Hi, I want us to do a drone soccer ball: a small radio-controlled quadcopter inside a ball cage, for school clubs and for beginners learning to fly indoors. It has to fit the 200 mm junior class and stay under 250 g ready to fly. The cage should keep walls, goal hoops and other balls off the rotors, and the whole thing should survive a 1.2 m fall onto a gym floor. Beginners need it to hold height and position with hands off the sticks. Better players want flips. Everyone has to see from across the hall whose ball it is and which way it points.

Flight time is 15 minutes on a 7.4 V pack, which means hovering on about 47 W. A twelve-year-old must be able to swap the battery between games without tools and charge it from any USB-C charger. It talks to our existing 2.4 GHz transmitter, and I want 100 m of range. Leave room for a camera, because a camera version should come out of the same tools later.

We'd sell about 50,000 a year. Aim for 32 dollars ex works with the battery, without the transmitter. Remember what we are: a plastic toy moulder with a small board line. Our toolroom can handle one side slide in a tool at most, and final assembly is people at benches with small screwdrivers.

The designer's answer:

**What a 200 mm ball leaves for the rotors**

The class fixes the outside at 200 mm, so the first question is how much rotor fits inside. I work with 220 g, since 250 g is the ceiling. Each of four rotors then lifts 0.22 × 9.81 / 4 = 0.54 N in hover. Fifteen minutes at 47 W is 11.8 Wh, which two 3.7 V, 1600 mAh cells in series just hold (11.84 Wh). There is no energy to spare, so the propellers must be as large as the ball allows.

A cage that turns freely on gimbal rings would shrug off knocks. Its rings would take some 10 mm of radius, though, and with the same gaps the propellers shrink from 65 to about 57 mm. Ideal hover power goes with one over diameter, so that costs 14%. I fix the cage to the craft.

The motors stand 58 mm from the centre, 82 mm from their neighbours. With 65 mm propellers that leaves 17 mm between tips and about 5 mm from a tip to the nearest screw boss of the cage. The ideal power is 4.4 W a rotor (0.54 N × 8.2 m/s of induced air), or about 18 W in all. Small blades and motors do much worse. My estimate is 47 W in free air and 55 W inside the lattice, still to be measured.

Each propeller sits directly on a bought 1503 brushless outrunner. Brushed motors with gears cost less but add two things that wear. At 4,200 rpm/V the motor gives 2.27 mN m per ampere. I estimate the hover torque in the cage at 5.5 mN m at 17,300 rpm, against 7 continuous and 9 peak. The shaft runs in two miniature ball bearings, and about 1 N of thrust is little for them or for the arm: 1 N × 26 mm is 26 N mm at the body's edge, or about 1 MPa where ABS yields at some 40. Four blades on one 59 mm pitch go from 38° just outside the hub to 16° at the tip. The propellers are moulded in nylon, two of each hand, with the same hand on each diagonal so that their torques cancel. One or two pips on hub and arm show which goes where.

**Where a hard hit goes**

A 1.2 m fall arrives at 4.85 m/s with 2.6 J. If the craft stops in 6 mm, everything inside sees about 200 g, and I size the battery's supports for that.

The cage is two half balls in impact-grade polypropylene, with 1.3 mm walls. Polycarbonate is stiffer, but at 1.2 against 0.9 g/cm³ the 42 g pair would weigh 56 g. The toolroom's limit shapes the lattice. Each half is moulded along its pole, and the openings are shaped so that core and cavity meet through them without slides. Each half has eight large ovals of 62.6 by 71.5 mm, smaller ones between them, and a 92 mm opening at the pole. Another 200 mm ball sinks about 11 mm into that pole opening, still some 64 mm above the hubs.

The upper half carries the 10 mm band, and the lower half laps inside it. Four pegs line them up.

The frame could be a carbon plate with plastic fittings, but the 32 dollars decides against it. One ABS moulding gives the arms, wire channels, motor seats and dome collar in a single shot. It is a shell open below, 6.3 mm deep, with 9 mm arms, and a thin ring brace ties the motor seats together. Its eight tips, at the four arms, nose, tail and both flanks, lie in sockets of the upper cage, so a hit bears on the socket's floor and cheeks before it reaches the screw. The tip section is about 6.4 × 3.3 = 21 mm² just inboard of the socket, and 12 mm² beside the screw's hole. I estimate that an arm folds at about 280 N.

**Wires, light and air through one small seat**

Separate speed controllers would mean four more boards and their wiring. For cost I put all four on the flight board, with processor, inertial sensor, barometer and radio. Three 1.2 mm phase wires and three thin light leads run along each arm to keyed plugs, and strips of the lower cover close the channel as far as the seat.

Each seat stacks a light board, a milky polycarbonate ring and the motor, all clamped by three M2 screws from below. The motor's 6.6 mm plug passes a 7.8 mm window, and two 4.4 mm vents on the outboard side let cooling air up. Eight notches and seven slots in the lower cover air the flight board.

Ten colour-addressable lights shine through the rings and a clear, light blue dome, so team colour can be set and the front can differ from the rear. A pod under the nose spar also shows direction, and it is the camera's room later. For now a blind lens closes it. For hands-off hovering, an optical-flow sensor looks down through the lower pole opening and foam shields the barometer from the wash. The antenna is a 31 mm wire, a quarter wave at 2.4 GHz, in the tail spar.

**A battery a child can change**

The pack hangs below the rotors in an ABS bay. It slides about 62 mm toward the tail, drops 15 mm and comes out through a large oval of the lower cage. A door with a catch would be one more piece. Instead the battery case carries its own lever, whose barb catches behind a bar of the bay. Thumb and finger pinch the lever against a ribbed pull tab, which frees the barb, and the same grip draws the pack out. A web stops the lever however hard it is pinched. I expect a pinch of 4 to 5 N.

The case is flame-rated ABS, welded shut ultrasonically. Its USB-C socket is covered while the pack is in the bay, so it charges outside the craft. At 0.3 A that takes about five and a half hours, so clubs will want spare packs.

All our own plastic pieces but the two foam pads are injection moulded, which 50,000 a year pays for. Only the nose pod and the battery case need a slide, one each.

**Closing it up**

Light boards, rings and motors go on the frame first. Then come dome and flight board from below, the plugs, the lower cover with its button, the bay, the flow sensor and the pod. Propellers follow once the motors' directions are checked, and then the cage closes with twelve screws from below. The same twelve open it for a new propeller, which has two screws of its own. There are 44 screws in all. That is a lot of bench time, but each comes out again for repair.

**Check against the brief**

- 200 mm class: not shown. The ball is nominally 200 mm over the band and 183 mm high, which leaves nothing for moulding tolerance. Unless the class allows some above 200 mm, the band must be drawn smaller by that much. It also has to be measured on first samples.
- Under 250 g: met on paper as drawn, but open until the guards and stronger parts are weighed. My tally of the pieces is about 225 g, and the specification carries that as its budget. The guards and stronger parts come on top, and the budget must then rise by what they weigh, still under 250 g.
- 47 W and 15 minutes: missed in the cage. The craft as drawn is 5 g heavier than the 220 g I work with, so its hover takes 57 W instead of 55. 11.84 Wh is then 12.5 minutes to empty, and about 10 with a landing reserve. 1600 mAh is also ambitious for a 15 C cell of this size. The guards and stronger parts asked for below cut it further: at 250 g the hover takes about 67 W, which leaves 8 to 9 minutes with the reserve, before the guards' lost thrust. Hovering then takes 6.3 of the motors' 7 mN m, so their heat must be tested with the guards on. A bigger pack would add minutes, but the guards and stronger parts need the weight that is left, so I ask the buyer: would 8 minutes do, or fewer if the guards cost much thrust?
- Flips: to be tested. I estimate full thrust at 1.6 times the weight in the cage. At 250 g that falls to 1.4, before the guards' lost thrust. That leaves little to catch the craft with, so the height a flip costs has to be worked out, and motors or propellers changed if a hall is too low for it.
- Hands-off hover and 100 m range: to be tested. Existing transmitter: not shown, as the radio's protocol must first be matched to it.
- Walls, hoops and balls off the rotors: met on paper where an arm or spar backs the cage, open between them. At rest there are about 5 mm. A post met at about 2 m/s brings 0.5 J at 250 g, and a tip that folds at 280 N stops that in 1.8 mm. Without the two side spars nothing would back the flanks, and the post might push the wall into the blades. Midway between two tips the blades are about 17 mm from the wall's bosses, so the wall must hold 29 N on average there (0.5 J / 17 mm). Whether it does has to be tested.
- 1.2 m fall: missed on paper, and still to be tested. On an arm, 2.6 J at 280 N means 9 mm of folding, and the arm stays bent. On the lower pole the cage folds at an estimated 33 N, which would need 80 mm where there are 51 mm to the sensor cover's screw heads. The upper half has the same lattice and only 66 mm to the dome. The lower half must hold over 58 N (2.94 J / 51 mm, for a craft that has grown to 250 g) and the upper half over 45 N (2.94 J / 66 mm), and the arms need a stronger section, to be worked out. Nose down, a floor across the large oval is less than 2 mm from the blind lens, so the pod must be set back or its mount made to take the hit.
- Battery swap without tools: to be tested in a child's hands. USB-C charging: outside the craft, at 5 V and 0.6 A, but not shown for any charger. A USB-C charger switches on only when it finds a 5.1 kΩ resistor on a CC pin, and the pack board's circuit must include these. In a hard tail hit a 70 g pack at 200 g pulls 137 N on the latch bar. At 2.4 mm the bar would hold an estimated 130 N and might let the battery go. It is 3.6 mm thick, which in proportion holds 195 N, 1.4 times the pull. The lever and its barb carry the same load and still need their own sum.
- Team colour and direction: shown by rings, dome and pod; how well they read across a hall is to be tested.
- Camera version from the same tools: met on paper. There is room for a camera about 18 mm wide, 14 mm deep and 8 mm high behind the lens hole. Its lead leaves through a slot of 5 by 1.6 mm in the pod's roof and runs on inside the nose spar. A three-pole plug like the lights' passes the slot end first. Without the slot the pod's tool would need a change later, and as it lies along the draw it needs no second slide.
- One slide a tool: met, with one each for nose pod and battery case and none elsewhere. Bench assembly: met for the 44 screws; the battery's welding and soldering need stations of their own.
- 32 dollars: not costed, which has to be done before release. The one-piece frame, the single flight board and the slide-free cage serve it.

The ovals also let a hand reach the blades. The cage is no finger guard, and I have the packaging and age grade say so. Each rotor needs a guard that keeps a child's fingers out; its mesh, weight and lost thrust have to be worked out.

The guards, the stronger cage and arms and the pod's change are not in the model that follows. Release waits until they are drawn and tested, within the 25 g left below 250 g, and until the buyer has settled the flight time.

design.py (build123d, millimetres) builds the pieces and their assembly, and ends with product, the parts list, where each made piece names the folder of its shop programs. Its other words: bodies: what moves as one, the first standing still; joins: how the copies of a body hold; joints: a tree, each at 0 in the pose drawn; holds_by: the pair that keeps a setting, or hand, or load; stops: copies that meet at the end of a range; followers: pushed along until they touch; cables: drawn only; order: each copy with the way it comes from, and how far; show: about six seconds of the product at work; yearly: how many are made in a year; spec: the ratings, loads, sizes and flows of such a product; drives: what moves each axis; balances: it walks, flies, swims or balances. Part 1 of 2:

FILE: design.py
import math
from functools import cache

from build123d import *


# The nose points to -y. Body pieces are built about the ball's centre, rotor pieces about their motor's axis at that height.
DRAFT = 1
SLOPE = math.tan(math.radians(DRAFT))
HOOP_TURN = 10  # revolved rings start at this angle, in a window of the cage and clear of the spars
UP, DOWN = (Align.CENTER, Align.CENTER, Align.MIN), (Align.CENTER, Align.CENTER, Align.MAX)
SCREW_PILOT, CAGE_PILOT, SCREW_CLEAR = 1.6, 1.4, 2.2  # for 2 mm thread-forming screws in ABS and in PP

# Cage: two half balls that rise from the edges of a band. It keeps walls and other balls from the rotors, but not fingers.
BALL_D, BAND_H, BAND_WALL = 200, 10, 1.3
BAND_Z = BAND_H / 2
SHELL_R, CAGE_WALL = 98.5, 1.3
POLE_Z, POLE_OPEN_R, POLE_RING_R, POLE_LIP = 91.5, 46, 49.6, 1.7
BAYS = 8
BAY_ANGLES = [360 / BAYS * k for k in range(BAYS)]
POST_ANGLES = [a + 180 / BAYS for a in BAY_ANGLES]
ARM_ANGLES, SPAR_ANGLES = [225, 315, 45, 135], [270, 90, 0, 180]
PANEL_ANGLES = ARM_ANGLES + SPAR_ANGLES
LARGE_TILT, LARGE_W, LARGE_H = 27.6, 62.6, 71.5
MEDIUM_TILT, MEDIUM_W, MEDIUM_H, MEDIUM_FLATS = 8.4, 25, 28.2, 23.6
SMALL_AT, SMALL_W, SMALL_L = 61.8, 16.4, 19.2  # seen along the pole
RIB = 2.2
CROWN_AT, CROWN_W, CROWN_L = 81, 69, 37.4  # outer edge of a large ring, seen along the pole
NECK_W = 4
PANEL_W, WINDOW_SPAN, WINDOW_LOW, WINDOW_HIGH = 19, 46, 13, 21
LAP_Z = 2.5  # the lower half ends this far below the equator, inside the band
POST_AT, POST_R, POST_TOP, POST_LOW = 96.7, 2.2, 6, -5.6  # a boss in each post of the lattice
SEAM_ANGLES = [a for a in POST_ANGLES if abs(math.cos(math.radians(a))) > 0.9]  # on the flanks the posts are screwed too
PEG_ANGLES = [a for a in POST_ANGLES if a not in SEAM_ANGLES]
PEG_D, PEG_L, PEG_PLAY = 2.4, 4, 0.2  # pegs that locate the halves
TIP_AT, TIP_LOW, TIP_HIGH = 93.8, -1.5, 1.8  # the frame's eight tips, screwed between the halves
LUG_R, LUG_TOP, LUG_T, PAD_AT = 2.7, 7.5, 3, 96
SOCKET_AT, SOCKET_W, SOCKET_TOP, SOCKET_PLAY = 90.8, 8.8, 3, 0.1  # each tip lies in a socket, whose floor and cheeks take a hit off the screw

# Frame: a shell that is open below, with four arms, spars to nose, tail and flanks, and a ring brace
WALL = 1.1
RIM_Z, DECK_Z, COLLAR_Z, COLLAR_R = -3.5, 2.8, 7, 20
BODY_R, ARM_W, TIP_R = 32, 9, 2.9
CHANNEL_W, SPAR_END_W = 5.8, 3.8
RAMP_FROM, RAMP_TO = 70, 88
GROOVE_TO, GROOVE_END_W = 84, 2.4  # the beams have 2.1 mm flanks along their grooves, and are solid beyond
MOTOR_AT, SEAT_R, SEAT_TOP, POCKET_R = 58, 11.6, 3.9, 10.4
SEAT_FLOOR, SEAT_T, LEDGE_R, LEDGE_Z = -2.9, 1.5, 9.6, 1.2  # under the light ring the seat's wall is thicker
KEY_W, KEY_AT, KEY_UPPER_AT = 2, 8.8, 9.5  # a stepped key clocks light board and ring
BRACE_R, BRACE_T, BRACE_TOP = 55.6, 1.5, 2
BLEND_R, ARM_RIB_AT, ARM_RIB_R = 1.6, 42, 0.9  # the brace's thickened roots, and a rib on each flank of an arm
MARK_D, MARK_H, ARM_MARKS, HUB_MARK_AT = 1.4, 0.4, [40, 37], 7  # one pip on an anticlockwise propeller and on its arm, two on a clockwise one
NOSE_W, NOSE_Y = 23, -41
BOSS_R = 2.1
COVER_AT, COVER_ANGLES, COVER_SEAT = 28.8, [21, 159, 201, 339], -6  # the bosses reach into the lower cover and locate it
POD_SCREWS = [(0, -48), (0, -68)]
DOME_R, DOME_Z, DOME_WALL, FLANGE_Z, FLANGE_R = 17, 8, 1.1, 4.4, 20.3
DOME_TAB_W, DOME_TAB_R, DOME_TAB_TOP = 4.6, 19.2, 6  # lit tabs in notches of the collar

# Flight board, on the 30.5 mm square of hobby flight controllers
BOARD_HALF, BOARD_FLAT, BOARD_T, BOARD_TOP = 24.6, 26, 1, -0.4
BOARD_Z = BOARD_TOP - BOARD_T
BOARD_HOLES = [(30.5 / math.sqrt(2), 15 + 90 * k) for k in range(4)]  # radius, angle
MOTOR_SOCKET, LIGHT_SOCKET = (22.3, 0), (18.8, 8.7)  # along and across each arm
SENSOR_SOCKET, POWER_PADS, POWER_PITCH, CELL_SENSE_PAD = (0, -1), (0, -14), 5, (0, -10.4)
MOTOR_PLUG, LIGHT_PLUG, SENSOR_PLUG = (8.2, 6, 1.8), (5.4, 4.5, 1.65), (6.6, 4.5, 1.65)  # width, depth and height of Hirose DF65 and Molex Pico-EZmate sockets; a fingertip presses their plugs in from below
MOTOR_PITCH, LIGHT_PITCH = 1.7, 1.2
PLUG_GRIP = 0.04
SWITCH_AT, SWITCH_H, SWITCH_BODY, SWITCH_TRAVEL = (27.2, 0), 1.6, 1.2, 0.15  # Omron B3U
BOARD_TAB_W, BOARD_TAB_END = 6.4, 29.6  # on this tab the switch lies a fingertip clear of the battery bay
BUTTON_D, BUTTON_OUT, BUTTON_PLAY, SLEEVE_TOP = 4, 3, 0.5, -5.6  # the play keeps the switch open at any tolerance
BUTTON_TRAVEL = BUTTON_PLAY + SWITCH_TRAVEL
BARO_AT, ANTENNA_AT = (-15.5, -0.5), (1.2, 22.5)
FOAM_W, FOAM_T = 6, 7  # open-cell foam, taped to the lower cover; its bare face lies on the barometer

# Rotors: 1503 outrunners
MOTOR_Z, BASE_H, BASE_R, MOTOR_HOLES_R = 2.5, 3, 8, 6  # three M2 on a 12 mm circle
SCALLOP_AT, SCALLOP_R, SCALLOP_ANGLE = 8.3, 4.2, 60  # the base is open between its legs
STATOR_R, STATOR_Z, STATOR_H, SLOTS, POLES = 7.5, 6.7, 3, 9, 12
BELL_R, BELL_LOW, BELL_TOP, SHAFT_D = 8.8, 6.2, 13, 1.5
BEARING_D, BEARING_H, BEARING_ZS = 4, 2, [3.6, 8.2]  # size 681X
PROP_D, BLADES, HUB_R, HUB_LOW, HUB_TOP, HUB_WALL = 65, 4, 10, 7, 16.2, 1
PROP_HOLES_R, PROP_SEAT = 3.5, 14.1  # two M1.6, 7 mm apart
# radius, chord, angle, thickness, height of the middle; the blades keep one pitch of 59 mm from hub to tip
BLADE_ROWS = [(7.5, 11, 43, 1.5, 11.6), (12, 12.5, 38, 1.4, 11.7), (17, 13.2, 29, 1.3, 12.2), (22, 12.4, 23, 1.2, 12.7), (27, 10.6, 19, 1.1, 13.3), (PROP_D / 2 - 0.2, 7.3, 16, 1, 13.9)]
BLADE_EDGE, CAMBER = 0.8, 0.04  # square to the blade its edges are 0.6 mm, the least that nylon fills
HUB_VENT_AT, HUB_VENT_W, HUB_VENT_SPAN = 6.3, 2.6, 84
ROOT_HALF, ROOT_LOW, ROOT_HIGH = 4.2, 8.1, 15.3  # the blade's chord where it leaves the hub
RING_R, RING_BORE, RING_TOP, RING_FLOOR = 11.2, 9.2, 6.5, 1.1
LIGHT_T, LIGHT_R, LIGHT_Z = 0.8, LEDGE_R - 0.15, SEAT_FLOOR + SEAT_T
WIRE_GAP, WIRE_GAP_AT = 7.8, -5  # the motor's 6.6 mm plug goes nose first through ring, light board and seat
LIGHT_PADS = [(-1.6, y) for y in (1.6, 0, -1.6)]  # 5 V, data, ground
VENT_AT, VENT_D, VENT_ANGLE = 6.7, 4.4, 57  # cooling air passes seat, light board and ring, the motor and the hub
PILOT_H, CLOCK_AT, CLOCK_D, CLOCK_ANGLE = 1.4, 7.6, 1.3, 85  # three ribs centre the motor's base in the ring, and two pins clock it

# Lower cover, battery bay and battery
FLOOR_Z, STRIP_T, STRIP_END = -9.5, 1.1, 50
INLET_W, INLET_H, INLET_ANGLES = 2, 3.6, [a + turn for a in (90, 180) for turn in (-12, -4, 4, 12)]  # the rotors' wash enters here and cools the flight board
OUTLET_W, OUTLET_L, OUTLETS = 1.6, 4, [(side * 22, y) for side in (-1, 1) for y in (-17.5, 17.5)] + [(-x, 0) for x in (21.5, 24.5, 27.5)]
BAY_W, BAY_Y, BAY_Z, BULKHEAD_Y, SHOULDER, MOUTH = 37.4, 26.4, -32.4, -33.3, 4, 0.6  # slanted shoulders and a flared mouth lead the battery in
EAR_W, EAR_T, GUSSET_H = 6.6, 2, 10
PACK_W, PACK_FRONT, PACK_REAR, PACK_NOSE_W, PACK_NOSE_Y, PACK_WALL = 34.4, -29, 31.5, 20, -32, 1.1
PACK_SHOULDER, PACK_LEAD = 3.5, 1.5
DIRECTOR_W, DIRECTOR_H, DIRECTOR_ANGLE = 0.5, 0.3, 70  # the lid's energy director, drawn as moulded; ultrasonic welding melts it into the case's rim
PACK_LOW, PACK_TOP = BAY_Z + WALL, FLOOR_Z - 0.3
# The battery's latch is a lever under its floor. Thumb and finger pinch it against the pull tab, which lifts its barb off the bay's bar, and draw the battery out.
LATCH_FOOT, LATCH_ROOT, LATCH_W, LATCH_T, LATCH_GAP = 4.5, 9.5, 9, 2.2, 2.2
LATCH_Z = PACK_LOW - LATCH_GAP - LATCH_T
CATCH_Y, CATCH_PLAY, BARB, BARB_L, BAR_L, BAR_T = 25.5, 0.3, 1.3, 4, 4.5, 3.6
BAR_Z = LATCH_Z - 0.25
GRIP_W, GRIP_END, GRIP_Z, GRIP_T, GRIP_RIBS, GRIP_RIB_H = 15, 43.5, -24.5, 2, [36.5, 39.5, 42.5], 0.7
STOP_T, STOP_ROOT_Z, STOP_END_Z = 1.5, PACK_LOW + 0.5, PACK_LOW + 1.9  # a web under the pull tab stops the lever's pad, however hard it is pinched
RAIL_AT, RAIL_T, KEEL_W = 6.4, 1.2, 14.8  # two rails stiffen the floor at the lever's root, and run in a slot of the bay
CELL_W, CELL_L, CELL_H, CELL_Y = 30, 53, 8.5, 3.2
PAD_W, PAD_L, PAD_T, PAD_SQUEEZE = 24, 44, 3, 1  # foam between the cells and the lid
PACK_BOARD_W, PACK_BOARD_T, PACK_BOARD_Y = 27.4, 1, -25.5
PACK_BOARD_H = PACK_TOP - PACK_LOW - 2 * PACK_WALL - 0.1
CELLS_Z = PACK_LOW + PACK_WALL
PACK_BOARD_Z = CELLS_Z + PACK_BOARD_H / 2
TAB_AT, TAB_W, TAB_T, TAB_OUT, TAB_SLOT = 10.2, 4, 0.2, 0.6, (5, 0.7)  # the cells' flat tabs pass plated slots, and are soldered on the board's open face
CELL_TABS = [(side * TAB_AT, CELLS_Z + (k + 0.5) * CELL_H + (TAB_SLOT[1] - TAB_T) / 2 - PACK_BOARD_Z) for k, side in ((1, 1), (1, -1), (0, -1), (0, 1))]  # on the board: plus and minus of the upper cell, then of the lower
PLUG_W, PLUG_H = 12, 5
BLADE_XS = [2 * k for k in range(-2, 3)]  # two contact blades a pole; the middle one is the cells' mid point
PLUG_Z = PACK_TOP - PACK_WALL - PLUG_H / 2 - 0.6
PLUG_PEGS, PLUG_PEG_D, PLUG_EAR_W, PLUG_EAR_T = [(side * 7.6, BULKHEAD_Y - 1) for side in (-1, 1)], 1.6, 19, 1.8  # two pegs of the lower cover hold the plug by its ears
USB_W, USB_H, USB_Z, CHARGE_LED_Z = 8.94, 3.26, -18.7, -22.5  # USB Type-C receptacle; the bay covers it, so the battery is charged outside
SENSOR_Y, SENSOR_W, SENSOR_L, SENSOR_T, SENSOR_LENS, SENSOR_Z = -12, 14.6, 11, 1.6, 7, -39
SENSOR_PORT_Y = -20  # the module's own socket
SENSOR_SCREWS, SENSOR_COVER_W, SENSOR_COVER_REAR = [(0, -1.5), (4.6, -28)], 17.6, 3

# Nose pod
POD_STEP_Y, POD_FRONT_Y, POD_STEP_Z, POD_LOW, POD_LID_T, POD_DRAFT = -75, -88.5, -17, -29.5, 1.5, 0.7
LENS_Z, LENS_D, LENS_PEG, LENS_OUT = -25.3, 8.4, 6, 2.2
LEAD_Y, LEAD_SLOT = -43.6, (5, 1.6)  # for a camera's lead, between the rear wall and the first screw well


def polar(radius, angle):
    return radius * math.cos(math.radians(angle)), radius * math.sin(math.radians(angle))


def around(shape, angles):
    return [Rot(0, 0, a) * shape for a in angles]


def level(z):
    return Plane.XY.offset(z)


def prism(outline, start, end, draft=DRAFT):
    """An outline drawn from height start to end, narrowing on the way."""
    with BuildPart() as solid:
        for face in outline.faces():
            extrude(face if face.normal_at().Z > 0 else -face, amount=abs(end - start), taper=draft)
    return Pos(0, 0, start) * (solid.part if end > start else solid.part.mirror(Plane.XY))


def hoop(*section):
    """A ring about the pole with this section."""
    with BuildPart() as ring:
        with BuildSketch(Plane.XZ):
            Polygon(*section, align=None)
        revolve(axis=Axis.Z)
    return Rot(0, 0, HOOP_TURN) * ring.part


def shell_point(radius, tilt):
    r, z = polar(radius, tilt)
    return r, BAND_Z + z


def radial_plane(tilt):
    """Square to the ray that rises by tilt from a half ball's centre."""
    r, z = polar(1, tilt)
    return Plane((0, 0, BAND_Z), x_dir=(0, 1, 0), z_dir=(r, 0, z)).offset(80)


@cache
def large_opening(more=0):
    with BuildPart() as opening:
        with BuildSketch(radial_plane(LARGE_TILT)):
            Ellipse(LARGE_W / 2 + more, LARGE_H / 2 + more)
        extrude(amount=22)
    return opening.part


@cache
def medium_opening(more=0):
    with BuildPart() as opening:
        with BuildSketch(radial_plane(MEDIUM_TILT)):
            Ellipse(MEDIUM_W / 2 + more, MEDIUM_H / 2 + more)
            Rectangle(MEDIUM_FLATS + 2 * more, 2 * MEDIUM_H, mode=Mode.INTERSECT)  # short flats where core and cavity pass
        extrude(amount=22)
    return opening.part


@cache
def band_window(panel, more=0):
    """The room between a large ring and the band, whole or parted by a panel."""
    half, lean = WINDOW_SPAN / 2, 0.4
    with BuildPart() as window:
        with BuildSketch(Plane.YZ.offset(90)) as outline:
            with BuildLine():
                Polyline((-half, WINDOW_HIGH), (-half - lean, -BAND_H), (half + lean, -BAND_H), (half, WINDOW_HIGH))
                ThreePointArc((half, WINDOW_HIGH), (0, WINDOW_LOW), (-half, WINDOW_HIGH))
            make_face()
            fillet(outline.vertices().group_by(Axis.Y)[-1], 2)
            if panel:
                Polygon((-PANEL_W / 2 + lean, -BAND_H), (PANEL_W / 2 - lean, -BAND_H), (PANEL_W / 2, WINDOW_HIGH), (-PANEL_W / 2, WINDOW_HIGH), align=None, mode=Mode.SUBTRACT)
            if more:
                offset(amount=more, kind=Kind.INTERSECTION)
        extrude(amount=12)
    return window.part


def band_windows(more=0):
    return [Rot(0, 0, a) * band_window(a in PANEL_ANGLES, more) for a in BAY_ANGLES]


@cache
def crown_openings():
    """The small ovals, and the windows between them under the pole ring; their walls run along the pole."""
    with BuildPart() as openings:
        with BuildSketch(level(60)) as plan:
            Circle(SMALL_AT + SMALL_L / 2)
            Circle(POLE_RING_R, mode=Mode.SUBTRACT)
            with PolarLocations(CROWN_AT, BAYS):
                Ellipse(CROWN_L / 2, CROWN_W / 2, mode=Mode.SUBTRACT)
            with PolarLocations(SMALL_AT, BAYS, POST_ANGLES[0]):
                Ellipse(SMALL_L / 2 + 0.6 * RIB, SMALL_W / 2 + RIB, mode=Mode.SUBTRACT)
                Rectangle(SMALL_L + 8, NECK_W, mode=Mode.SUBTRACT)
            fillet([v for v in plan.vertices() if math.hypot(v.X, v.Y) > SMALL_AT], 1.2)
            with PolarLocations(SMALL_AT, BAYS, POST_ANGLES[0]):
                Ellipse(SMALL_L / 2, SMALL_W / 2)
        extrude(amount=35)
    return openings.part


def lug_outline(at, radius, back):
    with BuildSketch() as outline:
        with BuildLine():
            Polyline((at, -radius), (back, -radius), (back, radius), (at, radius))
            ThreePointArc((at, radius), (at - radius, 0), (at, -radius))
        make_face()
    return outline.sketch


def socket_outline(more=0):
    return slab(SHELL_R - 0.9 - SOCKET_AT + 2 * more, -SOCKET_W / 2 - more, SOCKET_W / 2 + more, 0.8 + more, (SHELL_R - 0.9 + SOCKET_AT) / 2)


def wall_lug(outline, top, end, pad):
    """A boss on the cage's inner wall, from top toward the rim; a pad may tie it to the ring above. outline gives its plan, grown by so much."""
    rise = 17 - top if pad else 0
    with BuildPart() as lug:
        add(prism(outline(rise * SLOPE), top + rise, end))
        if pad:
            with BuildSketch(Plane.XZ):
                Polygon((80, top), (PAD_AT - 0.1, top), (PAD_AT + 0.15, 20), (80, 20), align=None)
            extrude(amount=SOCKET_W, both=True, mode=Mode.SUBTRACT)
    return lug.part


def tip_outline(more=0):
    return lug_outline(TIP_AT, LUG_R + more, SHELL_R - 0.7)


def post_outline(more=0):
    return lug_outline(POST_AT, POST_R + more, SHELL_R - 0.3)


def tip_socket():
    """It is open below, where its cheeks flare for the tip's way in."""
    end, low = TIP_AT + TIP_R + SOCKET_PLAY, 0.2 - LAP_Z
    half = lambda x: TIP_R + SOCKET_PLAY + (TIP_AT + TIP_R - x) * (ARM_W / 2 - TIP_R) / (TIP_AT + TIP_R - MOTOR_AT)
    with BuildSketch() as plan:
        Polygon((SOCKET_AT - 3, -half(SOCKET_AT - 3)), (end, -half(end)), (end, half(end)), (SOCKET_AT - 3, half(SOCKET_AT - 3)), align=None)
    mouth = offset(plan.sketch, 0.4, kind=Kind.INTERSECTION)
    with BuildPart() as socket:
        add(wall_lug(socket_outline, SOCKET_TOP, low, True))
        add(prism(lug_outline(TIP_AT, LUG_R - 0.1, SHELL_R - 1.5), SOCKET_TOP, LUG_TOP))
        add(prism(plan.sketch, TIP_LOW, TIP_HIGH, 0.6), mode=Mode.SUBTRACT)
        add(prism(mouth, TIP_LOW - 1, TIP_LOW, math.degrees(math.atan(0.4))), mode=Mode.SUBTRACT)
    return socket.part


def half_ball(rim):
    """The plain shell; rim is its section below the lattice, from the inner face round to the outer."""
    inner = SHELL_R - CAGE_WALL
    top = (math.sqrt(SHELL_R**2 - (POLE_Z - BAND_Z) ** 2), POLE_Z)
    root = (POLE_RING_R + 1.5, BAND_Z + math.sqrt(inner**2 - (POLE_RING_R + 1.5) ** 2))
    with BuildPart() as shell:
        with BuildSketch(Plane.XZ):
            with BuildLine():
                Polyline((inner, BAND_Z), *rim, (SHELL_R, BAND_Z))
                ThreePointArc((SHELL_R, BAND_Z), shell_point(SHELL_R, 30), top)
                Polyline(top, (POLE_OPEN_R, POLE_Z), (POLE_OPEN_R, POLE_Z - POLE_LIP), root)
                ThreePointArc(root, shell_point(inner, 30), (inner, BAND_Z))
            make_face()
        revolve(axis=Axis.Z)
    return shell.part


def make_upper_cage():
    outer, inner = BALL_D / 2, BALL_D / 2 - BAND_WALL
    with BuildPart() as cage:
        add(Rot(0, 0, HOOP_TURN) * half_ball([(SHELL_R - CAGE_WALL + 0.1, -LAP_Z), (inner + 0.4, -LAP_Z), (inner + 0.4, BAND_Z)]))
        add(band_windows(), mode=Mode.SUBTRACT)
        add(around(tip_socket(), PANEL_ANGLES))
        add([*around(large_opening(), BAY_ANGLES), *around(medium_opening(), POST_ANGLES), crown_openings()], mode=Mode.SUBTRACT)
        add(hoop((inner, -BAND_Z), (outer, -BAND_Z), (outer - 0.1, BAND_Z), (inner - 0.1, BAND_Z)))  # the band
        add(around(wall_lug(post_outline, POST_TOP, -LAP_Z, False), POST_ANGLES))
        add(posts([polar(POST_AT, a) for a in PEG_ANGLES], PEG_D / 2, -LAP_Z, POST_TOP - CAGE_WALL), mode=Mode.SUBTRACT)
        add(posts(SEAMS, CAGE_PILOT / 2 + 0.04, -LAP_Z, POST_TOP, 0.6), mode=Mode.SUBTRACT)
        add(posts(TIPS, CAGE_PILOT / 2 + 0.03, TIP_HIGH, LUG_TOP, 0.6), mode=Mode.SUBTRACT)
    return cage.part


def make_lower_cage():
    """Built pole up, and turned over in the product."""
    seat = -TIP_LOW
    with BuildPart() as cage:
        add(half_ball([(SHELL_R - CAGE_WALL + 0.05, LAP_Z), (SHELL_R + 0.05, LAP_Z)]))
        add(band_windows(), mode=Mode.SUBTRACT)
        add(around(wall_lug(tip_outline, seat + LUG_T, LAP_Z, True), PANEL_ANGLES))
        add([*around(large_opening(), BAY_ANGLES), *around(medium_opening(), POST_ANGLES), crown_openings()], mode=Mode.SUBTRACT)
        add(around(wall_lug(post_outline, -POST_LOW, LAP_Z, False), POST_ANGLES))
        add(posts([polar(POST_AT, a) for a in PEG_ANGLES], (PEG_D - PEG_PLAY) / 2, LAP_Z, LAP_Z - PEG_L))
        add(posts(SEAMS, SCREW_CLEAR / 2 + 0.05, LAP_Z, -POST_LOW), mode=Mode.SUBTRACT)
        add(posts(TIPS, LUG_R - 0.15, LAP_Z, seat, 3))  # seats for the frame's tips
        add(posts(TIPS, SCREW_CLEAR / 2 + 0.05, seat, seat + LUG_T), mode=Mode.SUBTRACT)
        chamfer(cage.edges().group_by(Axis.Z)[0], 0.3)  # lead-in on the pegs
    return cage.part


def posts(places, radius, start, end, draft=DRAFT):
    """Round bosses or core pins, narrowing from start to end."""
    tip = radius - abs(end - start) * math.tan(math.radians(draft))
    with BuildPart() as solid:
        with Locations([(x, y, min(start, end)) for x, y in places]):
            Cone(*((radius, tip) if end > start else (tip, radius)), abs(end - start), align=UP)
    return solid.part


def slab(width, front, rear, corner=0, x=0):
    with BuildSketch() as outline:
        with Locations((x, (front + rear) / 2)):
            RectangleRounded(width, rear - front, corner) if corner else Rectangle(width, rear - front)
    return outline.sketch


def wire_gap(width, reach):
    """A notch on the inboard side of a motor's axis, out to the radius reach."""
    with BuildSketch() as gap:
        with Locations((WIRE_GAP_AT, 0)):
            RectangleRounded(12, width, 1, align=(Align.MAX, Align.CENTER))
        Circle(reach, mode=Mode.INTERSECT)
    return gap.sketch


MOTORS = [polar(MOTOR_AT, a) for a in ARM_ANGLES]
MOTOR_HOLES = [polar(MOTOR_HOLES_R, a) for a in (0, 120, 240)]
BOARD_SCREWS = [polar(*hole) for hole in BOARD_HOLES]
COVER_SCREWS = [polar(COVER_AT, a) for a in COVER_ANGLES]
TIPS = [polar(TIP_AT, a) for a in PANEL_ANGLES]
SEAMS = [polar(POST_AT, a) for a in SEAM_ANGLES]
VENTS = [polar(VENT_AT, side * VENT_ANGLE) for side in (-1, 1)]
ROTORS = ["front right", "front left", "rear left", "rear right"]  # as ARM_ANGLES
HANDS = [1, -1, 1, -1]
PIPS = {1: 1, -1: 2}  # by hand


def deck_plan():
    with BuildSketch() as plan:
        Circle(BODY_R)
        with Locations(MOTORS):
            Circle(SEAT_R)
        with Locations([Rot(0, 0, a) for a in ARM_ANGLES]):
            Rectangle(MOTOR_AT, ARM_W, align=(Align.MIN, Align.CENTER))
        with Locations([Rot(0, 0, a) for a in SPAR_ANGLES]):
            Polygon((0, -ARM_W / 2), (MOTOR_AT, -ARM_W / 2), (MOTOR_AT, ARM_W / 2), (0, ARM_W / 2), align=None)
        with Locations([Rot(0, 0, a) for a in PANEL_ANGLES]):
            Polygon((MOTOR_AT, -ARM_W / 2), (TIP_AT + TIP_R, -TIP_R), (TIP_AT + TIP_R, TIP_R), (MOTOR_AT, ARM_W / 2), align=None)
        reach = lambda v: math.hypot(v.X, v.Y)
        fillet([v for v in plan.vertices() if reach(v) < RAMP_FROM and not (min(abs(v.X), abs(v.Y)) < ARM_W and reach(v) > 50)], 4)
        fillet([v for v in plan.vertices() if reach(v) > TIP_AT], 1.8)
    return plan.sketch


def tip_ramps(upper):
    """What the eight beams lose above or below, on the way to their tips."""
    deck, tip, far = (DECK_Z, TIP_HIGH, 10) if upper else (RIM_Z, TIP_LOW, -10)
    with BuildPart() as ramp:
        with BuildSketch(Plane.XZ):
            Polygon((RAMP_FROM, deck), (RAMP_TO, tip), (130, tip), (130, far), (RAMP_FROM, far), align=None)
        extrude(amount=ARM_W, both=True)
    return around(ramp.part, PANEL_ANGLES)


@cache
def frame_room():
    """The hollow under the deck: body, wire channels and the beams' grooves."""
    roof = DECK_Z - WALL
    with BuildSketch() as plan:
        Circle(BODY_R - WALL)
        with Locations([Rot(0, 0, a) for a in ARM_ANGLES]):
            Rectangle(MOTOR_AT + WIRE_GAP_AT - 0.5, CHANNEL_W, align=(Align.MIN, Align.CENTER))
        with Locations([Rot(0, 0, a) for a in SPAR_ANGLES]):
            Polygon((BODY_R - 4, -CHANNEL_W / 2), (RAMP_FROM + 0.5, -SPAR_END_W / 2), (RAMP_FROM + 0.5, SPAR_END_W / 2), (BODY_R - 4, CHANNEL_W / 2), align=None)
        fillet([v for v in plan.vertices() if math.hypot(v.X, v.Y) < BODY_R], 4 + WALL)
    with BuildSketch() as grooves:
        with Locations([Rot(0, 0, a) for a in PANEL_ANGLES]):
            Polygon((RAMP_FROM - 0.2, -SPAR_END_W / 2 + 0.05), (GROOVE_TO, -GROOVE_END_W / 2), (GROOVE_TO, GROOVE_END_W / 2), (RAMP_FROM - 0.2, SPAR_END_W / 2 - 0.05), align=None)
    with BuildPart() as room:
        add(prism(plan.sketch, RIM_Z, roof))
        with BuildSketch(Plane.XZ):
            Polygon((0, roof - 1), (BODY_R - 3.4, roof - 1), (BODY_R - 3.4, roof), (FLANGE_R + 0.3, FLANGE_Z), (0, FLANGE_Z), align=None)
        revolve(axis=Axis.Z)
        add(prism(grooves.sketch, RIM_Z - 1, TIP_HIGH - 1))
    return room.part


def seat_room():
    """The hollows of one motor seat, about the motor's axis, with the arm along x."""
    with BuildPart() as room:
        add(posts([(0, 0)], POCKET_R, SEAT_TOP, LEDGE_Z))
        add(posts([(0, 0)], LEDGE_R, LEDGE_Z, LIGHT_Z))
        add(prism(slab(2, -KEY_W / 2, KEY_W / 2, x=KEY_AT + 1), LIGHT_Z, LEDGE_Z - 0.2), mode=Mode.SUBTRACT)
        add(prism(slab(2, -KEY_W / 2 + 0.05, KEY_W / 2 - 0.05, x=KEY_UPPER_AT + 1), LEDGE_Z - 0.2, MOTOR_Z - 0.2, 3), mode=Mode.SUBTRACT)
        add(posts([(0, 0)], LEDGE_R, RIM_Z, SEAT_FLOOR))
        with BuildSketch(level(SEAT_FLOOR)):
            add(wire_gap(WIRE_GAP, LEDGE_R - 0.4))
            with Locations(MOTOR_HOLES):
                Circle(SCREW_CLEAR / 2)
            with Locations(VENTS):
                Circle(VENT_D / 2)
        extrude(amount=SEAT_T)
    return room.part


def brace_roots():
    """Where the ring brace meets the seats and the spars."""
    reach = SEAT_R + 0.1
    at_seat = math.degrees(math.acos((BRACE_R**2 + MOTOR_AT**2 - reach**2) / (2 * BRACE_R * MOTOR_AT)))
    at_spar = math.degrees(math.asin((ARM_W / 2 + 0.1) / BRACE_R))
    return [polar(BRACE_R, a + side * turn) for angles, turn in ((ARM_ANGLES, at_seat), (SPAR_ANGLES, at_spar)) for a in angles for side in (-1, 1)]


def dome_tab(play):
    return slab(DOME_TAB_R + play - DOME_R + 0.6, -DOME_TAB_W / 2 - play, DOME_TAB_W / 2 + play, x=(DOME_TAB_R + play + DOME_R - 0.6) / 2)


def make_frame():
    with BuildPart() as frame:
        add(prism(deck_plan(), RIM_Z, DECK_Z))
        fillet(frame.edges().group_by(Axis.Z)[-1], 1.6)
        add([*tip_ramps(True), *tip_ramps(False)], mode=Mode.SUBTRACT)
        with BuildSketch(Plane.XZ):  # the crown and the dome's collar
            with BuildLine():
                Polyline((COLLAR_R, 5.7), (COLLAR_R - 0.1, COLLAR_Z - 0.5), (COLLAR_R - 0.6, COLLAR_Z), (0, COLLAR_Z), (0, 0), (BODY_R - 2, 0), (BODY_R - 2, DECK_Z - 0.2))
                RadiusArc((BODY_R - 2, DECK_Z - 0.2), (COLLAR_R, 5.7), -60)
            make_face()
        revolve(axis=Axis.Z)
        add(posts(MOTORS, SEAT_R - 0.3, 0, SEAT_TOP))
        low, high = BRACE_T / 2, BRACE_T / 2 - (BRACE_TOP - RIM_Z) * SLOPE
        add(hoop((BRACE_R - low, RIM_Z), (BRACE_R + low, RIM_Z), (BRACE_R + high, BRACE_TOP), (BRACE_R - high, BRACE_TOP)))  # the ring brace
        add(posts(brace_roots(), BLEND_R, RIM_Z, BRACE_TOP - 0.1))
        add(around(posts([(ARM_RIB_AT, side * (ARM_W / 2 - 0.2)) for side in (-1, 1)], ARM_RIB_R, RIM_Z, DECK_Z - 1.6), ARM_ANGLES))
        add(posts([polar(at, a) for a, hand in zip(ARM_ANGLES, HANDS) for at in ARM_MARKS[:PIPS[hand]]], MARK_D / 2, DECK_Z, DECK_Z + MARK_H, 20))
        add(prism(slab(NOSE_W, NOSE_Y, -20, 1.5), RIM_Z, RIM_Z + WALL))
        add(frame_room(), mode=Mode.SUBTRACT)
        add(posts([(0, 0)], DOME_R + 0.35, 0, COLLAR_Z), mode=Mode.SUBTRACT)
        with BuildSketch(Plane.XZ):  # the groove round the dome
            with Locations((DOME_R + 1.4, COLLAR_Z + 0.2)):
                Circle(0.55)
        revolve(axis=Axis.Z, mode=Mode.SUBTRACT)
        add(around(prism(dome_tab(0.2), FLANGE_Z, COLLAR_Z), ARM_ANGLES), mode=Mode.SUBTRACT)
        add(around(Pos(MOTOR_AT, 0, 0) * seat_room(), ARM_ANGLES), mode=Mode.SUBTRACT)
        add(posts(BOARD_SCREWS, BOSS_R, FLANGE_Z + 0.1, BOARD_TOP))
        add(around(prism(lug_outline(COVER_AT, BOSS_R + 0.1, BODY_R - 0.92), DECK_Z - 0.35, RIM_Z), COVER_ANGLES))
        add(posts(COVER_SCREWS, BOSS_R - 0.1, RIM_Z, COVER_SEAT, 2))
        add(posts(POD_SCREWS, BOSS_R + 0.6, DECK_Z - 0.5, RIM_Z))
        add(posts(BOARD_SCREWS, SCREW_PILOT / 2, BOARD_TOP, FLANGE_Z - 0.2, 0.5), mode=Mode.SUBTRACT)
        add(posts(COVER_SCREWS, SCREW_PILOT / 2 + 0.03, COVER_SEAT, DECK_Z - 1.4, 0.5), mode=Mode.SUBTRACT)
        add(posts(POD_SCREWS, SCREW_PILOT / 2, RIM_Z, DECK_Z - 1, 0.5), mode=Mode.SUBTRACT)
        add(posts(TIPS, SCREW_CLEAR / 2 + 0.05, TIP_LOW, TIP_HIGH), mode=Mode.SUBTRACT)
    return frame.part


def make_dome():
    bore = DOME_R - DOME_WALL
    with BuildPart() as dome:
        with BuildSketch(Plane.XZ):
            with BuildLine():
                Polyline((bore, DOME_Z), (bore + 0.1, FLANGE_Z - 1), (FLANGE_R, FLANGE_Z - 1), (FLANGE_R, FLANGE_Z), (DOME_R + 0.07, FLANGE_Z), (DOME_R, DOME_Z))
                RadiusArc((DOME_R, DOME_Z), (0, DOME_Z + DOME_R), -DOME_R)
                Line((0, DOME_Z + DOME_R), (0, DOME_Z + bore))
                RadiusArc((0, DOME_Z + bore), (bore, DOME_Z), bore)
            make_face()
        revolve(axis=Axis.Z)
        with Locations([(*place, FLANGE_Z) for place in BOARD_SCREWS]):  # notches that clock it on the board's bosses
            Cylinder(BOSS_R + 0.2, 3, mode=Mode.SUBTRACT)
        add(around(prism(slab(1.3, -1.5, 1.5, x=DOME_R + 0.3), FLANGE_Z - 1, BOARD_TOP), [a for _, a in BOARD_HOLES]))  # feet on the board
        add(around(prism(dome_tab(0), FLANGE_Z, DOME_TAB_TOP, 3), ARM_ANGLES))
    return dome.part


def tray_plan(inset):
    with BuildSketch() as plan:
        Circle(BODY_R - inset)
        add(slab(NOSE_W - 2 * inset, NOSE_Y + inset, -20, 1.5 - inset))
    return plan.sketch


def make_lower_cover():
    floor = FLOOR_Z + WALL
    with BuildPart() as cover:
        add(prism(tray_plan(0), RIM_Z, FLOOR_Z))
        chamfer(cover.edges().group_by(Axis.Z)[0], 0.5)
        with BuildSketch(level(RIM_Z)):  # strips that close the wire channels
            with Locations([Rot(0, 0, a) for a in ARM_ANGLES]):
                Rectangle(STRIP_END, ARM_W, align=(Align.MIN, Align.CENTER))
        extrude(amount=-STRIP_T)
        add(prism(tray_plan(WALL), RIM_Z, floor), mode=Mode.SUBTRACT)
        with BuildSketch(level(RIM_Z)):  # tongues that locate the strips in the channels
            with Locations([Rot(0, 0, a) for a in ARM_ANGLES]):
                with Locations((41, 0)):
                    with GridLocations(0, CHANNEL_W - 1.4, 1, 2):
                        Rectangle(8, 1)
        extrude(amount=1, taper=8)
        add(around(prism(lug_outline(COVER_AT, BOSS_R + 0.2, BODY_R - 0.9), floor, COVER_SEAT), COVER_ANGLES))
        add(posts(COVER_SCREWS, SCREW_CLEAR / 2 + 0.05, COVER_SEAT, FLOOR_Z, 0.7), mode=Mode.SUBTRACT)
        add(posts([SWITCH_AT], BUTTON_D / 2 + 2, floor, SLEEVE_TOP))  # the button's guide
        add(posts([SWITCH_AT], BUTTON_D / 2 + 0.2, SLEEVE_TOP, FLOOR_Z), mode=Mode.SUBTRACT)
        x, y = BARO_AT  # a fence round the barometer's foam
        fence = lambda half: slab(2 * half, y - half, y + half, x=x)
        add(prism(fence(FOAM_W / 2 + 0.2 + WALL), floor, floor + 2.5))
        add(prism(fence(FOAM_W / 2 + 0.3), floor + 2.5, floor, 3), mode=Mode.SUBTRACT)
        add(posts(PLUG_PEGS, PLUG_PEG_D / 2 + 0.04, FLOOR_Z, FLOOR_Z - PLUG_EAR_T + 0.4, 0.5))
        add(posts(PLUG_PEGS, PLUG_PEG_D / 2 + 0.02, FLOOR_Z - PLUG_EAR_T + 0.4, FLOOR_Z - PLUG_EAR_T, 35))
        add(around(prism(slab(4, -INLET_W / 2, INLET_W / 2, x=BODY_R - 0.5), RIM_Z, RIM_Z - INLET_H, 3), INLET_ANGLES), mode=Mode.SUBTRACT)
        with BuildSketch(level(FLOOR_Z)):  # the battery plug and the sensor's plug pass the window, then their leads slide forward in the slot
            add(slab(PLUG_EAR_W + 1, PACK_NOSE_Y + 4, PACK_NOSE_Y + 12.5, 1))
            add(slab(POWER_PITCH + 4.6, NOSE_Y + 1.6, PACK_NOSE_Y + 7, 1, -0.8))
            with Locations(OUTLETS):
                SlotOverall(OUTLET_L, OUTLET_W, rotation=90)
        extrude(amount=WALL, mode=Mode.SUBTRACT)
    return cover.part


def make_power_button():
    r, face, tip = BUTTON_D / 2, FLOOR_Z - BUTTON_OUT, BOARD_Z - SWITCH_H - BUTTON_PLAY
    with BuildPart() as button:
        with BuildSketch(Plane.XZ):
            Polygon((0, face), (r - 0.5, face), (r - 0.1, face + 0.4), (r, SLEEVE_TOP), (r + 0.9, SLEEVE_TOP), (r + 0.9, SLEEVE_TOP + 1), (1.3, SLEEVE_TOP + 1), (1.2, tip), (0, tip), align=None)
        revolve(axis=Axis.Z)
    return button.part


def shouldered(width, front, rear, shoulder, inset):
    """A plan whose front corners are cut at 45 degrees, less an even inset."""
    half, cut = width / 2 - inset, shoulder - inset * (2 - math.sqrt(2))
    with BuildSketch() as plan:
        Polygon((half, rear), (-half, rear), (-half, front + inset + cut), (cut - half, front + inset), (half - cut, front + inset), (half, front + inset + cut), align=None)
        fillet(plan.vertices(), 1.8 - inset)
    return plan.sketch


def bay_plan(inset, front):
    """It runs past the open rear end, where it is cut off."""
    with BuildSketch() as plan:
        add(shouldered(BAY_W, -BAY_Y - SHOULDER, BAY_Y + 8, SHOULDER, inset))
        add(slab(NOSE_W - 2 * inset, front, 0, 1.8 - inset))
    return plan.sketch


def bay_ears():
    """Four ears on the lower cover's screws, each between two gussets."""
    with BuildPart() as ears:
        for x, y in COVER_SCREWS:
            side = math.copysign(1, x)
            root, end = side * (BAY_W / 2 - 0.6), x + side * 2.6
            with BuildPart() as ear:
                add(prism(slab(abs(end - root) + 1, y - EAR_W / 2, y + EAR_W / 2, 1, (end + root - side) / 2), FLOOR_Z, FLOOR_Z - EAR_T - GUSSET_H, 0.6))
                add(prism(slab(30, y - EAR_W / 2 + WALL + 0.1, y + EAR_W / 2 - WALL - 0.1, x=x), FLOOR_Z - EAR_T - GUSSET_H, FLOOR_Z - EAR_T, 0.6), mode=Mode.SUBTRACT)
                with BuildSketch(Plane.XZ):
                    Polygon((root, FLOOR_Z - EAR_T - GUSSET_H), (end, FLOOR_Z - EAR_T - 0.5), (end + side, FLOOR_Z - EAR_T - 0.5), (end + side, BAY_Z), (root, BAY_Z), align=None)
                extrude(amount=BAY_W, both=True, mode=Mode.SUBTRACT)
        add(posts(COVER_SCREWS, SCREW_CLEAR / 2 + 0.03, FLOOR_Z, FLOOR_Z - EAR_T), mode=Mode.SUBTRACT)
    return ears.part


def keel_slot(more=0):
    """The way of the battery's rails and lever through the bay's floor, down to the bar."""
    return prism(slab(KEEL_W + 2 * more, LATCH_FOOT - 0.6 - more, BAY_Y + 9, 0.6), BAY_Z + WALL, BAR_Z - more, 2)


def catch_bar():
    """Two cheeks under the floor carry the bar that the latch's barb catches behind."""
    start, front, low = SENSOR_COVER_REAR + 0.4, CATCH_Y + CATCH_PLAY, BAR_Z - BAR_T
    with BuildPart() as catch:
        add(prism(slab(KEEL_W + 2.8, start, front + BAR_L), BAY_Z, low))
        with BuildSketch(Plane.YZ):
            Polygon((start, BAY_Z - 0.5), (front - 4, low), (start, low), align=None)
            Polygon((BAY_Y - 0.4, BAY_Z), (front + BAR_L, BAR_Z + 0.8), (front + BAR_L, BAY_Z), align=None)
        extrude(amount=BAY_W, both=True, mode=Mode.SUBTRACT)
        add(prism(slab(KEEL_W - 0.2, start - 1, front), low, BAY_Z), mode=Mode.SUBTRACT)
        with BuildSketch(Plane.YZ):  # the barb rides up this edge
            Polygon((front + BAR_L - 1.2, BAR_Z), (front + BAR_L, BAR_Z - 0.7), (front + BAR_L, BAR_Z), align=None)
        extrude(amount=KEEL_W / 2 - 0.2, both=True, mode=Mode.SUBTRACT)
    return catch.part


def bay_mouth(more=0):
    """The side walls flare at the open end."""
    inner = BAY_W / 2 - WALL + more
    with BuildSketch() as flare:
        Polygon((-inner + 0.2, BAY_Y - 2.6), (inner - 0.2, BAY_Y - 2.6), (inner + MOUTH + 0.3, BAY_Y + 1), (-inner - MOUTH - 0.3, BAY_Y + 1), align=None)
    return prism(flare.sketch, FLOOR_Z, BAY_Z + WALL - more)


def make_battery_bay():
    floor, inner = BAY_Z + WALL, BAY_W / 2 - WALL
    with BuildPart() as bay:
        add(prism(bay_plan(0, NOSE_Y), FLOOR_Z, BAY_Z))
        fillet(bay.edges().group_by(Axis.Z)[0], 1)
        add(bay_ears())
        add(prism(bay_plan(WALL, BULKHEAD_Y), FLOOR_Z, floor), mode=Mode.SUBTRACT)
        add(prism(slab(NOSE_W - 2 * WALL, NOSE_Y + WALL, BULKHEAD_Y - 1, 0.6), FLOOR_Z, floor), mode=Mode.SUBTRACT)
        with BuildSketch(Plane.YZ):  # the open rear end, with a ramp on the floor
            Polygon((BAY_Y, FLOOR_Z), (BAY_Y - 0.4, BAY_Z), (BAY_Y + 9, BAY_Z), (BAY_Y + 9, FLOOR_Z), align=None)
        extrude(amount=BAY_W, both=True, mode=Mode.SUBTRACT)
        with BuildSketch(Plane.YZ):
            Polygon((BAY_Y - 2.4, floor), (BAY_Y, floor - MOUTH), (BAY_Y, floor), align=None)
        extrude(amount=inner - 0.45, both=True, mode=Mode.SUBTRACT)
        add(bay_mouth(), mode=Mode.SUBTRACT)
        add(prism(slab(PLUG_W + 0.5, BULKHEAD_Y - 3, BULKHEAD_Y + 2), FLOOR_Z, PLUG_Z - PLUG_H / 2), mode=Mode.SUBTRACT)  # the plug's seat
        with BuildSketch(Plane.XZ.offset(-BULKHEAD_Y + 0.5)):  # room for its ears, and a lead-in
            half, top = PLUG_EAR_W / 2 + 0.3, FLOOR_Z - PLUG_EAR_T - 0.1
            Polygon((-half - 0.1, FLOOR_Z), (-half, top), (-PLUG_W / 2 - 1.2, top), (-PLUG_W / 2, top - 1.2), (PLUG_W / 2, top - 1.2), (PLUG_W / 2 + 1.2, top), (half, top), (half + 0.1, FLOOR_Z), align=None)
        extrude(amount=1.5, both=True, mode=Mode.SUBTRACT)
        with BuildSketch(level(BAY_Z)):  # the sensor's plug drops through here
            with Locations((0, NOSE_Y + 4.6)):
                RectangleRounded(14, 4, 1)
        extrude(amount=WALL, mode=Mode.SUBTRACT)
        add(catch_bar())
        add(keel_slot(), mode=Mode.SUBTRACT)
        add(posts(SENSOR_SCREWS, BOSS_R, BAY_Z, SENSOR_Z + WALL))
        add(posts(SENSOR_SCREWS, SCREW_PILOT / 2, SENSOR_Z + WALL, BAY_Z + 0.2, 0.5), mode=Mode.SUBTRACT)
    return bay.part


def make_sensor_cover():
    floor = SENSOR_Z + WALL
    with BuildPart() as cover:
        add(prism(slab(SENSOR_COVER_W, NOSE_Y + 1.4, SENSOR_COVER_REAR, 3), BAY_Z, SENSOR_Z))
        fillet(cover.edges().group_by(Axis.Z)[0], 1.2)
        add(prism(slab(SENSOR_COVER_W - 2 * WALL, NOSE_Y + 1.4 + WALL, SENSOR_COVER_REAR - WALL, 3 - WALL), BAY_Z, floor), mode=Mode.SUBTRACT)
        add(posts([(0, SENSOR_Y)], SENSOR_LENS / 2 - 0.6, SENSOR_Z, floor, 20), mode=Mode.SUBTRACT)
        add(posts([(0, SENSOR_Y)], SENSOR_LENS / 2 + 1.2, floor, floor + 1.5))  # the lens's seat
        add(posts([(0, SENSOR_Y)], SENSOR_LENS / 2 + 0.2, floor + 1.5, floor, 3), mode=Mode.SUBTRACT)
        add(posts(SENSOR_SCREWS, SCREW_CLEAR / 2 + 0.02, floor, SENSOR_Z), mode=Mode.SUBTRACT)
    return cover.part


def pack_plan(inset):
    with BuildSketch() as plan:
        add(shouldered(PACK_W, PACK_FRONT, PACK_REAR - inset, PACK_SHOULDER, inset))
        add(slab(PACK_NOSE_W - 2 * inset, PACK_NOSE_Y + inset, 0, 1.8 - inset))
    return plan.sketch

def lever_plan(more=0):
    """The lever widens to a thumb pad behind the case."""
    root, waist, pad = LATCH_W / 2 + more, LATCH_W / 2 + 0.4 + more, GRIP_W / 2 + more
    side = [(root, LATCH_FOOT), (waist, PACK_REAR), (pad - 0.2, PACK_REAR + 3.5), (pad, GRIP_END)]
    with BuildSketch() as plan:
        Polygon(*side, *[(-x, y) for x, y in side[::-1]], align=None)
    return plan.sketch


def grip_ribs(z, way):
    return [[(y - 0.9, z - 0.2 * way), (y - 0.4, z + GRIP_RIB_H * way), (y + 0.4, z + GRIP_RIB_H * way), (y + 0.9, z - 0.2 * way)][::way] for y in GRIP_RIBS]


def latch_lever():
    """Its top and the keel above it part by a degree each, for the slide."""
    top, fall = PACK_LOW - LATCH_GAP, (GRIP_END - LATCH_ROOT) * SLOPE
    keel = (PACK_REAR - LATCH_ROOT) * SLOPE
    with BuildPart() as lever:
        with BuildSketch(Plane.YZ) as side:
            Polygon((LATCH_FOOT, PACK_LOW + 0.2), (LATCH_FOOT + 0.1, PACK_LOW - 1), (LATCH_FOOT + 3.4, LATCH_Z), (CATCH_Y - BARB_L, LATCH_Z), (CATCH_Y - 0.6, LATCH_Z - BARB), (CATCH_Y - 0.05, LATCH_Z - BARB), (CATCH_Y, LATCH_Z),
                    (GRIP_END - 0.1, LATCH_Z), (GRIP_END, top - fall), (LATCH_ROOT, top), (LATCH_ROOT, PACK_LOW - keel), (PACK_REAR - 0.8, PACK_LOW - 0.02), (PACK_REAR - 0.8, PACK_LOW + 0.2), align=None)
            fillet([v for v in side.vertices() if abs(v.X - LATCH_ROOT) < 0.01], 0.8)
            for rib in grip_ribs(LATCH_Z, -1):
                Polygon(*rib[::-1], align=None)
        extrude(amount=GRIP_W, both=True)
        add(prism(lever_plan(), PACK_LOW + 0.2, LATCH_Z - BARB - 0.1), mode=Mode.INTERSECT)
    with BuildPart() as rails:
        add([prism(slab(RAIL_T, LATCH_FOOT, PACK_REAR - 0.8, x=side * RAIL_AT), PACK_LOW + 0.2, LATCH_Z) for side in (-1, 1)])
        add(prism(slab(2 * RAIL_AT, LATCH_FOOT, LATCH_ROOT - 1), PACK_LOW + 0.2, LATCH_Z))
        with BuildSketch(Plane.YZ):
            Polygon((LATCH_FOOT - 1, PACK_LOW), (LATCH_FOOT + 0.1, PACK_LOW - 1), (LATCH_FOOT + 3.4, LATCH_Z), (LATCH_FOOT - 1, LATCH_Z), align=None)
        extrude(amount=GRIP_W, both=True, mode=Mode.SUBTRACT)
    return lever.part + rails.part


def pull_tab_plan(more=0):
    return slab(GRIP_W + 0.6 + 2 * more, PACK_REAR - 0.8, GRIP_END + 0.3 + more)


def pull_tab():
    """A ribbed tab on a pad of the rear wall."""
    rim, top = PACK_TOP - PACK_WALL, GRIP_Z + GRIP_T
    with BuildPart() as tab:
        with BuildSketch(Plane.YZ):
            Polygon((PACK_REAR - 1, rim), (PACK_REAR - 1, GRIP_Z), (GRIP_END + 1, GRIP_Z + 0.25), (GRIP_END + 1, top), (PACK_REAR + 1.5, top), (PACK_REAR + 0.3, top + 1.2), (PACK_REAR + 0.1, rim), align=None)
            for rib in grip_ribs(top, 1):
                Polygon(*rib[::-1], align=None)
        extrude(amount=GRIP_W, both=True)
        add(prism(pull_tab_plan(), rim, GRIP_Z), mode=Mode.INTERSECT)
    return tab.part


def lever_stop():
    """It thins and rises toward the rear, for the slide."""
    root = PACK_REAR - 0.8
    with BuildPart() as web:
        for y, low in ((root, STOP_ROOT_Z), (GRIP_END, STOP_END_Z)):
            with BuildSketch(Plane.XZ.offset(-y)):
                with Locations((0, low)):
                    Rectangle(STOP_T - 2 * (y - root) * SLOPE, GRIP_Z + GRIP_T / 2 - low, align=(Align.CENTER, Align.MIN))
        loft()
    return web.part


def nose_notch(more=0):
    """Open at the rim: for the blade socket, the charging socket and the charging light."""
    rim = PACK_TOP - PACK_WALL
    steps = ((PLUG_W + 0.4, PLUG_Z - PLUG_H / 2), (USB_W + 0.6, USB_Z - USB_H / 2 - 0.1), (2, CHARGE_LED_Z - 0.5))
    with BuildPart() as notch:
        add([prism(slab(width + 2 * more, PACK_NOSE_Y - 2, PACK_NOSE_Y + 2), rim, low - more) for width, low in steps])
    return notch.part


def make_battery_case():
    rim, floor = PACK_TOP - PACK_WALL, PACK_LOW + PACK_WALL
    ramp = lambda y, z, size: [(y - 1, z + size + 1), (y - 1, z - 1), (y + size + 1, z - 1)]
    with BuildPart() as room:
        add(prism(pack_plan(PACK_WALL), rim, floor))
        with BuildSketch(Plane.YZ):
            Polygon(*ramp(PACK_NOSE_Y + PACK_WALL + 0.35, floor, PACK_LEAD - 0.6), align=None)
        extrude(amount=PACK_W, both=True, mode=Mode.SUBTRACT)
    with BuildPart() as case:
        add(prism(pack_plan(0), rim, PACK_LOW))
        chamfer(case.edges().group_by(Axis.Z)[0], 0.4)
        with BuildSketch(Plane.YZ):  # a lead-in under the nose
            Polygon(*ramp(PACK_NOSE_Y + 0.35, PACK_LOW, PACK_LEAD), align=None)
        extrude(amount=PACK_W, both=True, mode=Mode.SUBTRACT)
        add([latch_lever(), pull_tab(), lever_stop()])
        add([room.part, nose_notch()], mode=Mode.SUBTRACT)
        inside, wall, face = TAB_AT + TAB_SLOT[0] / 2 + 0.2, PACK_W / 2 - 0.8, PACK_BOARD_Y - PACK_BOARD_T - 0.1
        for side in (-1, 1):  # two pairs of ribs hold the board's edges against the plugs' push and pull
            add(prism(slab(wall - inside, PACK_BOARD_Y + 0.1, PACK_BOARD_Y + 1.4, x=side * (inside + wall) / 2), floor, rim - 1.5, 0.5))
            add(prism(slab(1.3, face - 1.3, face, x=side * (inside + 0.65)), floor, rim - 1.5, 0.5))
    return case.part


def director_plan():
    """A strip along the middle of the case's rim, open at the nose's notch."""
    with BuildSketch() as plan:
        add(pack_plan((PACK_WALL - DIRECTOR_W) / 2))
        add(pack_plan((PACK_WALL + DIRECTOR_W) / 2), mode=Mode.SUBTRACT)
        add(slab(PLUG_W + 1, PACK_NOSE_Y - 1, PACK_NOSE_Y + 2), mode=Mode.SUBTRACT)
    return plan.sketch


def make_battery_lid():
    rim = PACK_TOP - PACK_WALL
    with BuildPart() as lid:
        add(prism(pack_plan(0), rim, PACK_TOP, 3))
        add(prism(director_plan(), rim, rim - DIRECTOR_H, DIRECTOR_ANGLE / 2))
        with BuildSketch(level(rim)):  # ribs that locate it in the case for welding
            for side in (-1, 1):
                add(slab(1.2, PACK_FRONT + 8, PACK_REAR - 4, x=side * (PACK_W / 2 - PACK_WALL - 0.7)))
            add(slab(PACK_W - 10, PACK_REAR - PACK_WALL - 1.3, PACK_REAR - PACK_WALL - 0.1))
            add(slab(4, PACK_BOARD_Y + 0.05, PACK_BOARD_Y + 1.25))
        extrude(amount=-1.2, taper=2)
        add(prism(slab(PAD_W + 1, CELL_Y - PAD_L / 2 - 0.5, CELL_Y + PAD_L / 2 + 0.5, 0.5), rim, CELLS_Z + 2 * CELL_H + PAD_T - PAD_SQUEEZE, 10))  # presses the pad
    return lid.part


def pod_room(inset):
    """The pod's outer body, or with inset the room in it."""
    width, rear = NOSE_W - 2 * inset, NOSE_Y - 0.2 - inset
    with BuildPart() as head:
        add(prism(slab(width, POD_FRONT_Y + inset, rear, 3 - inset), POD_LOW, RIM_Z - inset, POD_DRAFT))
        with BuildSketch(Plane.YZ) as step:
            Polygon((POD_FRONT_Y - 1, POD_STEP_Z - inset - 1), (POD_STEP_Y + 1.4 * inset - 0.3, POD_STEP_Z - inset), (POD_STEP_Y + 1.4 * inset, 0), (POD_FRONT_Y - 1, 0), align=None)
            fillet(step.vertices().sort_by(Axis.X)[-2], 1 + inset)
        extrude(amount=NOSE_W, both=True, mode=Mode.SUBTRACT)
    return head.part


def make_nose_pod():
    with BuildPart() as pod:
        add(pod_room(0))
        add(pod_room(WALL), mode=Mode.SUBTRACT)
        add(posts(POD_SCREWS, SCREW_CLEAR / 2 + 0.02, RIM_Z, RIM_Z - WALL), mode=Mode.SUBTRACT)
        with BuildSketch(level(RIM_Z)):  # a camera's lead passes here into the nose spar
            with Locations((0, LEAD_Y)):
                SlotOverall(*LEAD_SLOT)
        extrude(amount=-WALL, mode=Mode.SUBTRACT)
        with BuildSketch(Plane.XZ.offset(-POD_FRONT_Y - 2)):
            with Locations((0, LENS_Z)):
                Circle(LENS_PEG / 2)
        extrude(amount=3, mode=Mode.SUBTRACT)
        with BuildSketch(Plane.XZ.offset(-POD_STEP_Y - 0.2)):  # two oval dimples
            with Locations((-6.5, -8), (6.5, -8)):
                SlotOverall(5, 2.6)
        extrude(amount=2, mode=Mode.SUBTRACT)
    return pod.part


def make_pod_lid():
    low, roof = POD_LOW - POD_LID_T, RIM_Z - WALL
    with BuildPart() as lid:
        add(prism(slab(NOSE_W, POD_FRONT_Y, NOSE_Y - 0.2, 3), POD_LOW, low, 3))
        chamfer(lid.edges().group_by(Axis.Z)[0], 0.8)
        for side in (-1, 1):  # locating ribs
            add(prism(slab(1, POD_FRONT_Y + 5, NOSE_Y - 5, x=side * (NOSE_W / 2 - WALL - 0.65)), POD_LOW, POD_LOW + 1.5, 5))
        add(posts(POD_SCREWS, 4, POD_LOW, roof))  # screw wells
        add(posts(POD_SCREWS, 3, low, roof - WALL), mode=Mode.SUBTRACT)
        add(posts(POD_SCREWS, SCREW_CLEAR / 2 + 0.02, roof - WALL, roof), mode=Mode.SUBTRACT)
    return lid.part


def make_blind_lens():
    """The eye that closes the pod on this version, which has no camera. Its axis is z, its shoulder at z = 0."""
    r, peg = LENS_D / 2, LENS_PEG / 2 - 0.05
    with BuildPart() as lens:
        with BuildSketch(Plane.XZ):
            Polygon((0, 0), (peg - 1, 0), (peg - 0.95, -1.8), (peg - 0.3, -1.8), (peg, -1.5), (peg, 0), (r, 0), (r - 0.1, LENS_OUT - 0.5), (r - 0.6, LENS_OUT), (2.2, LENS_OUT), (1.4, 1.1), (0, 1.1), align=None)
        revolve(axis=Axis.Z)
    return lens.part
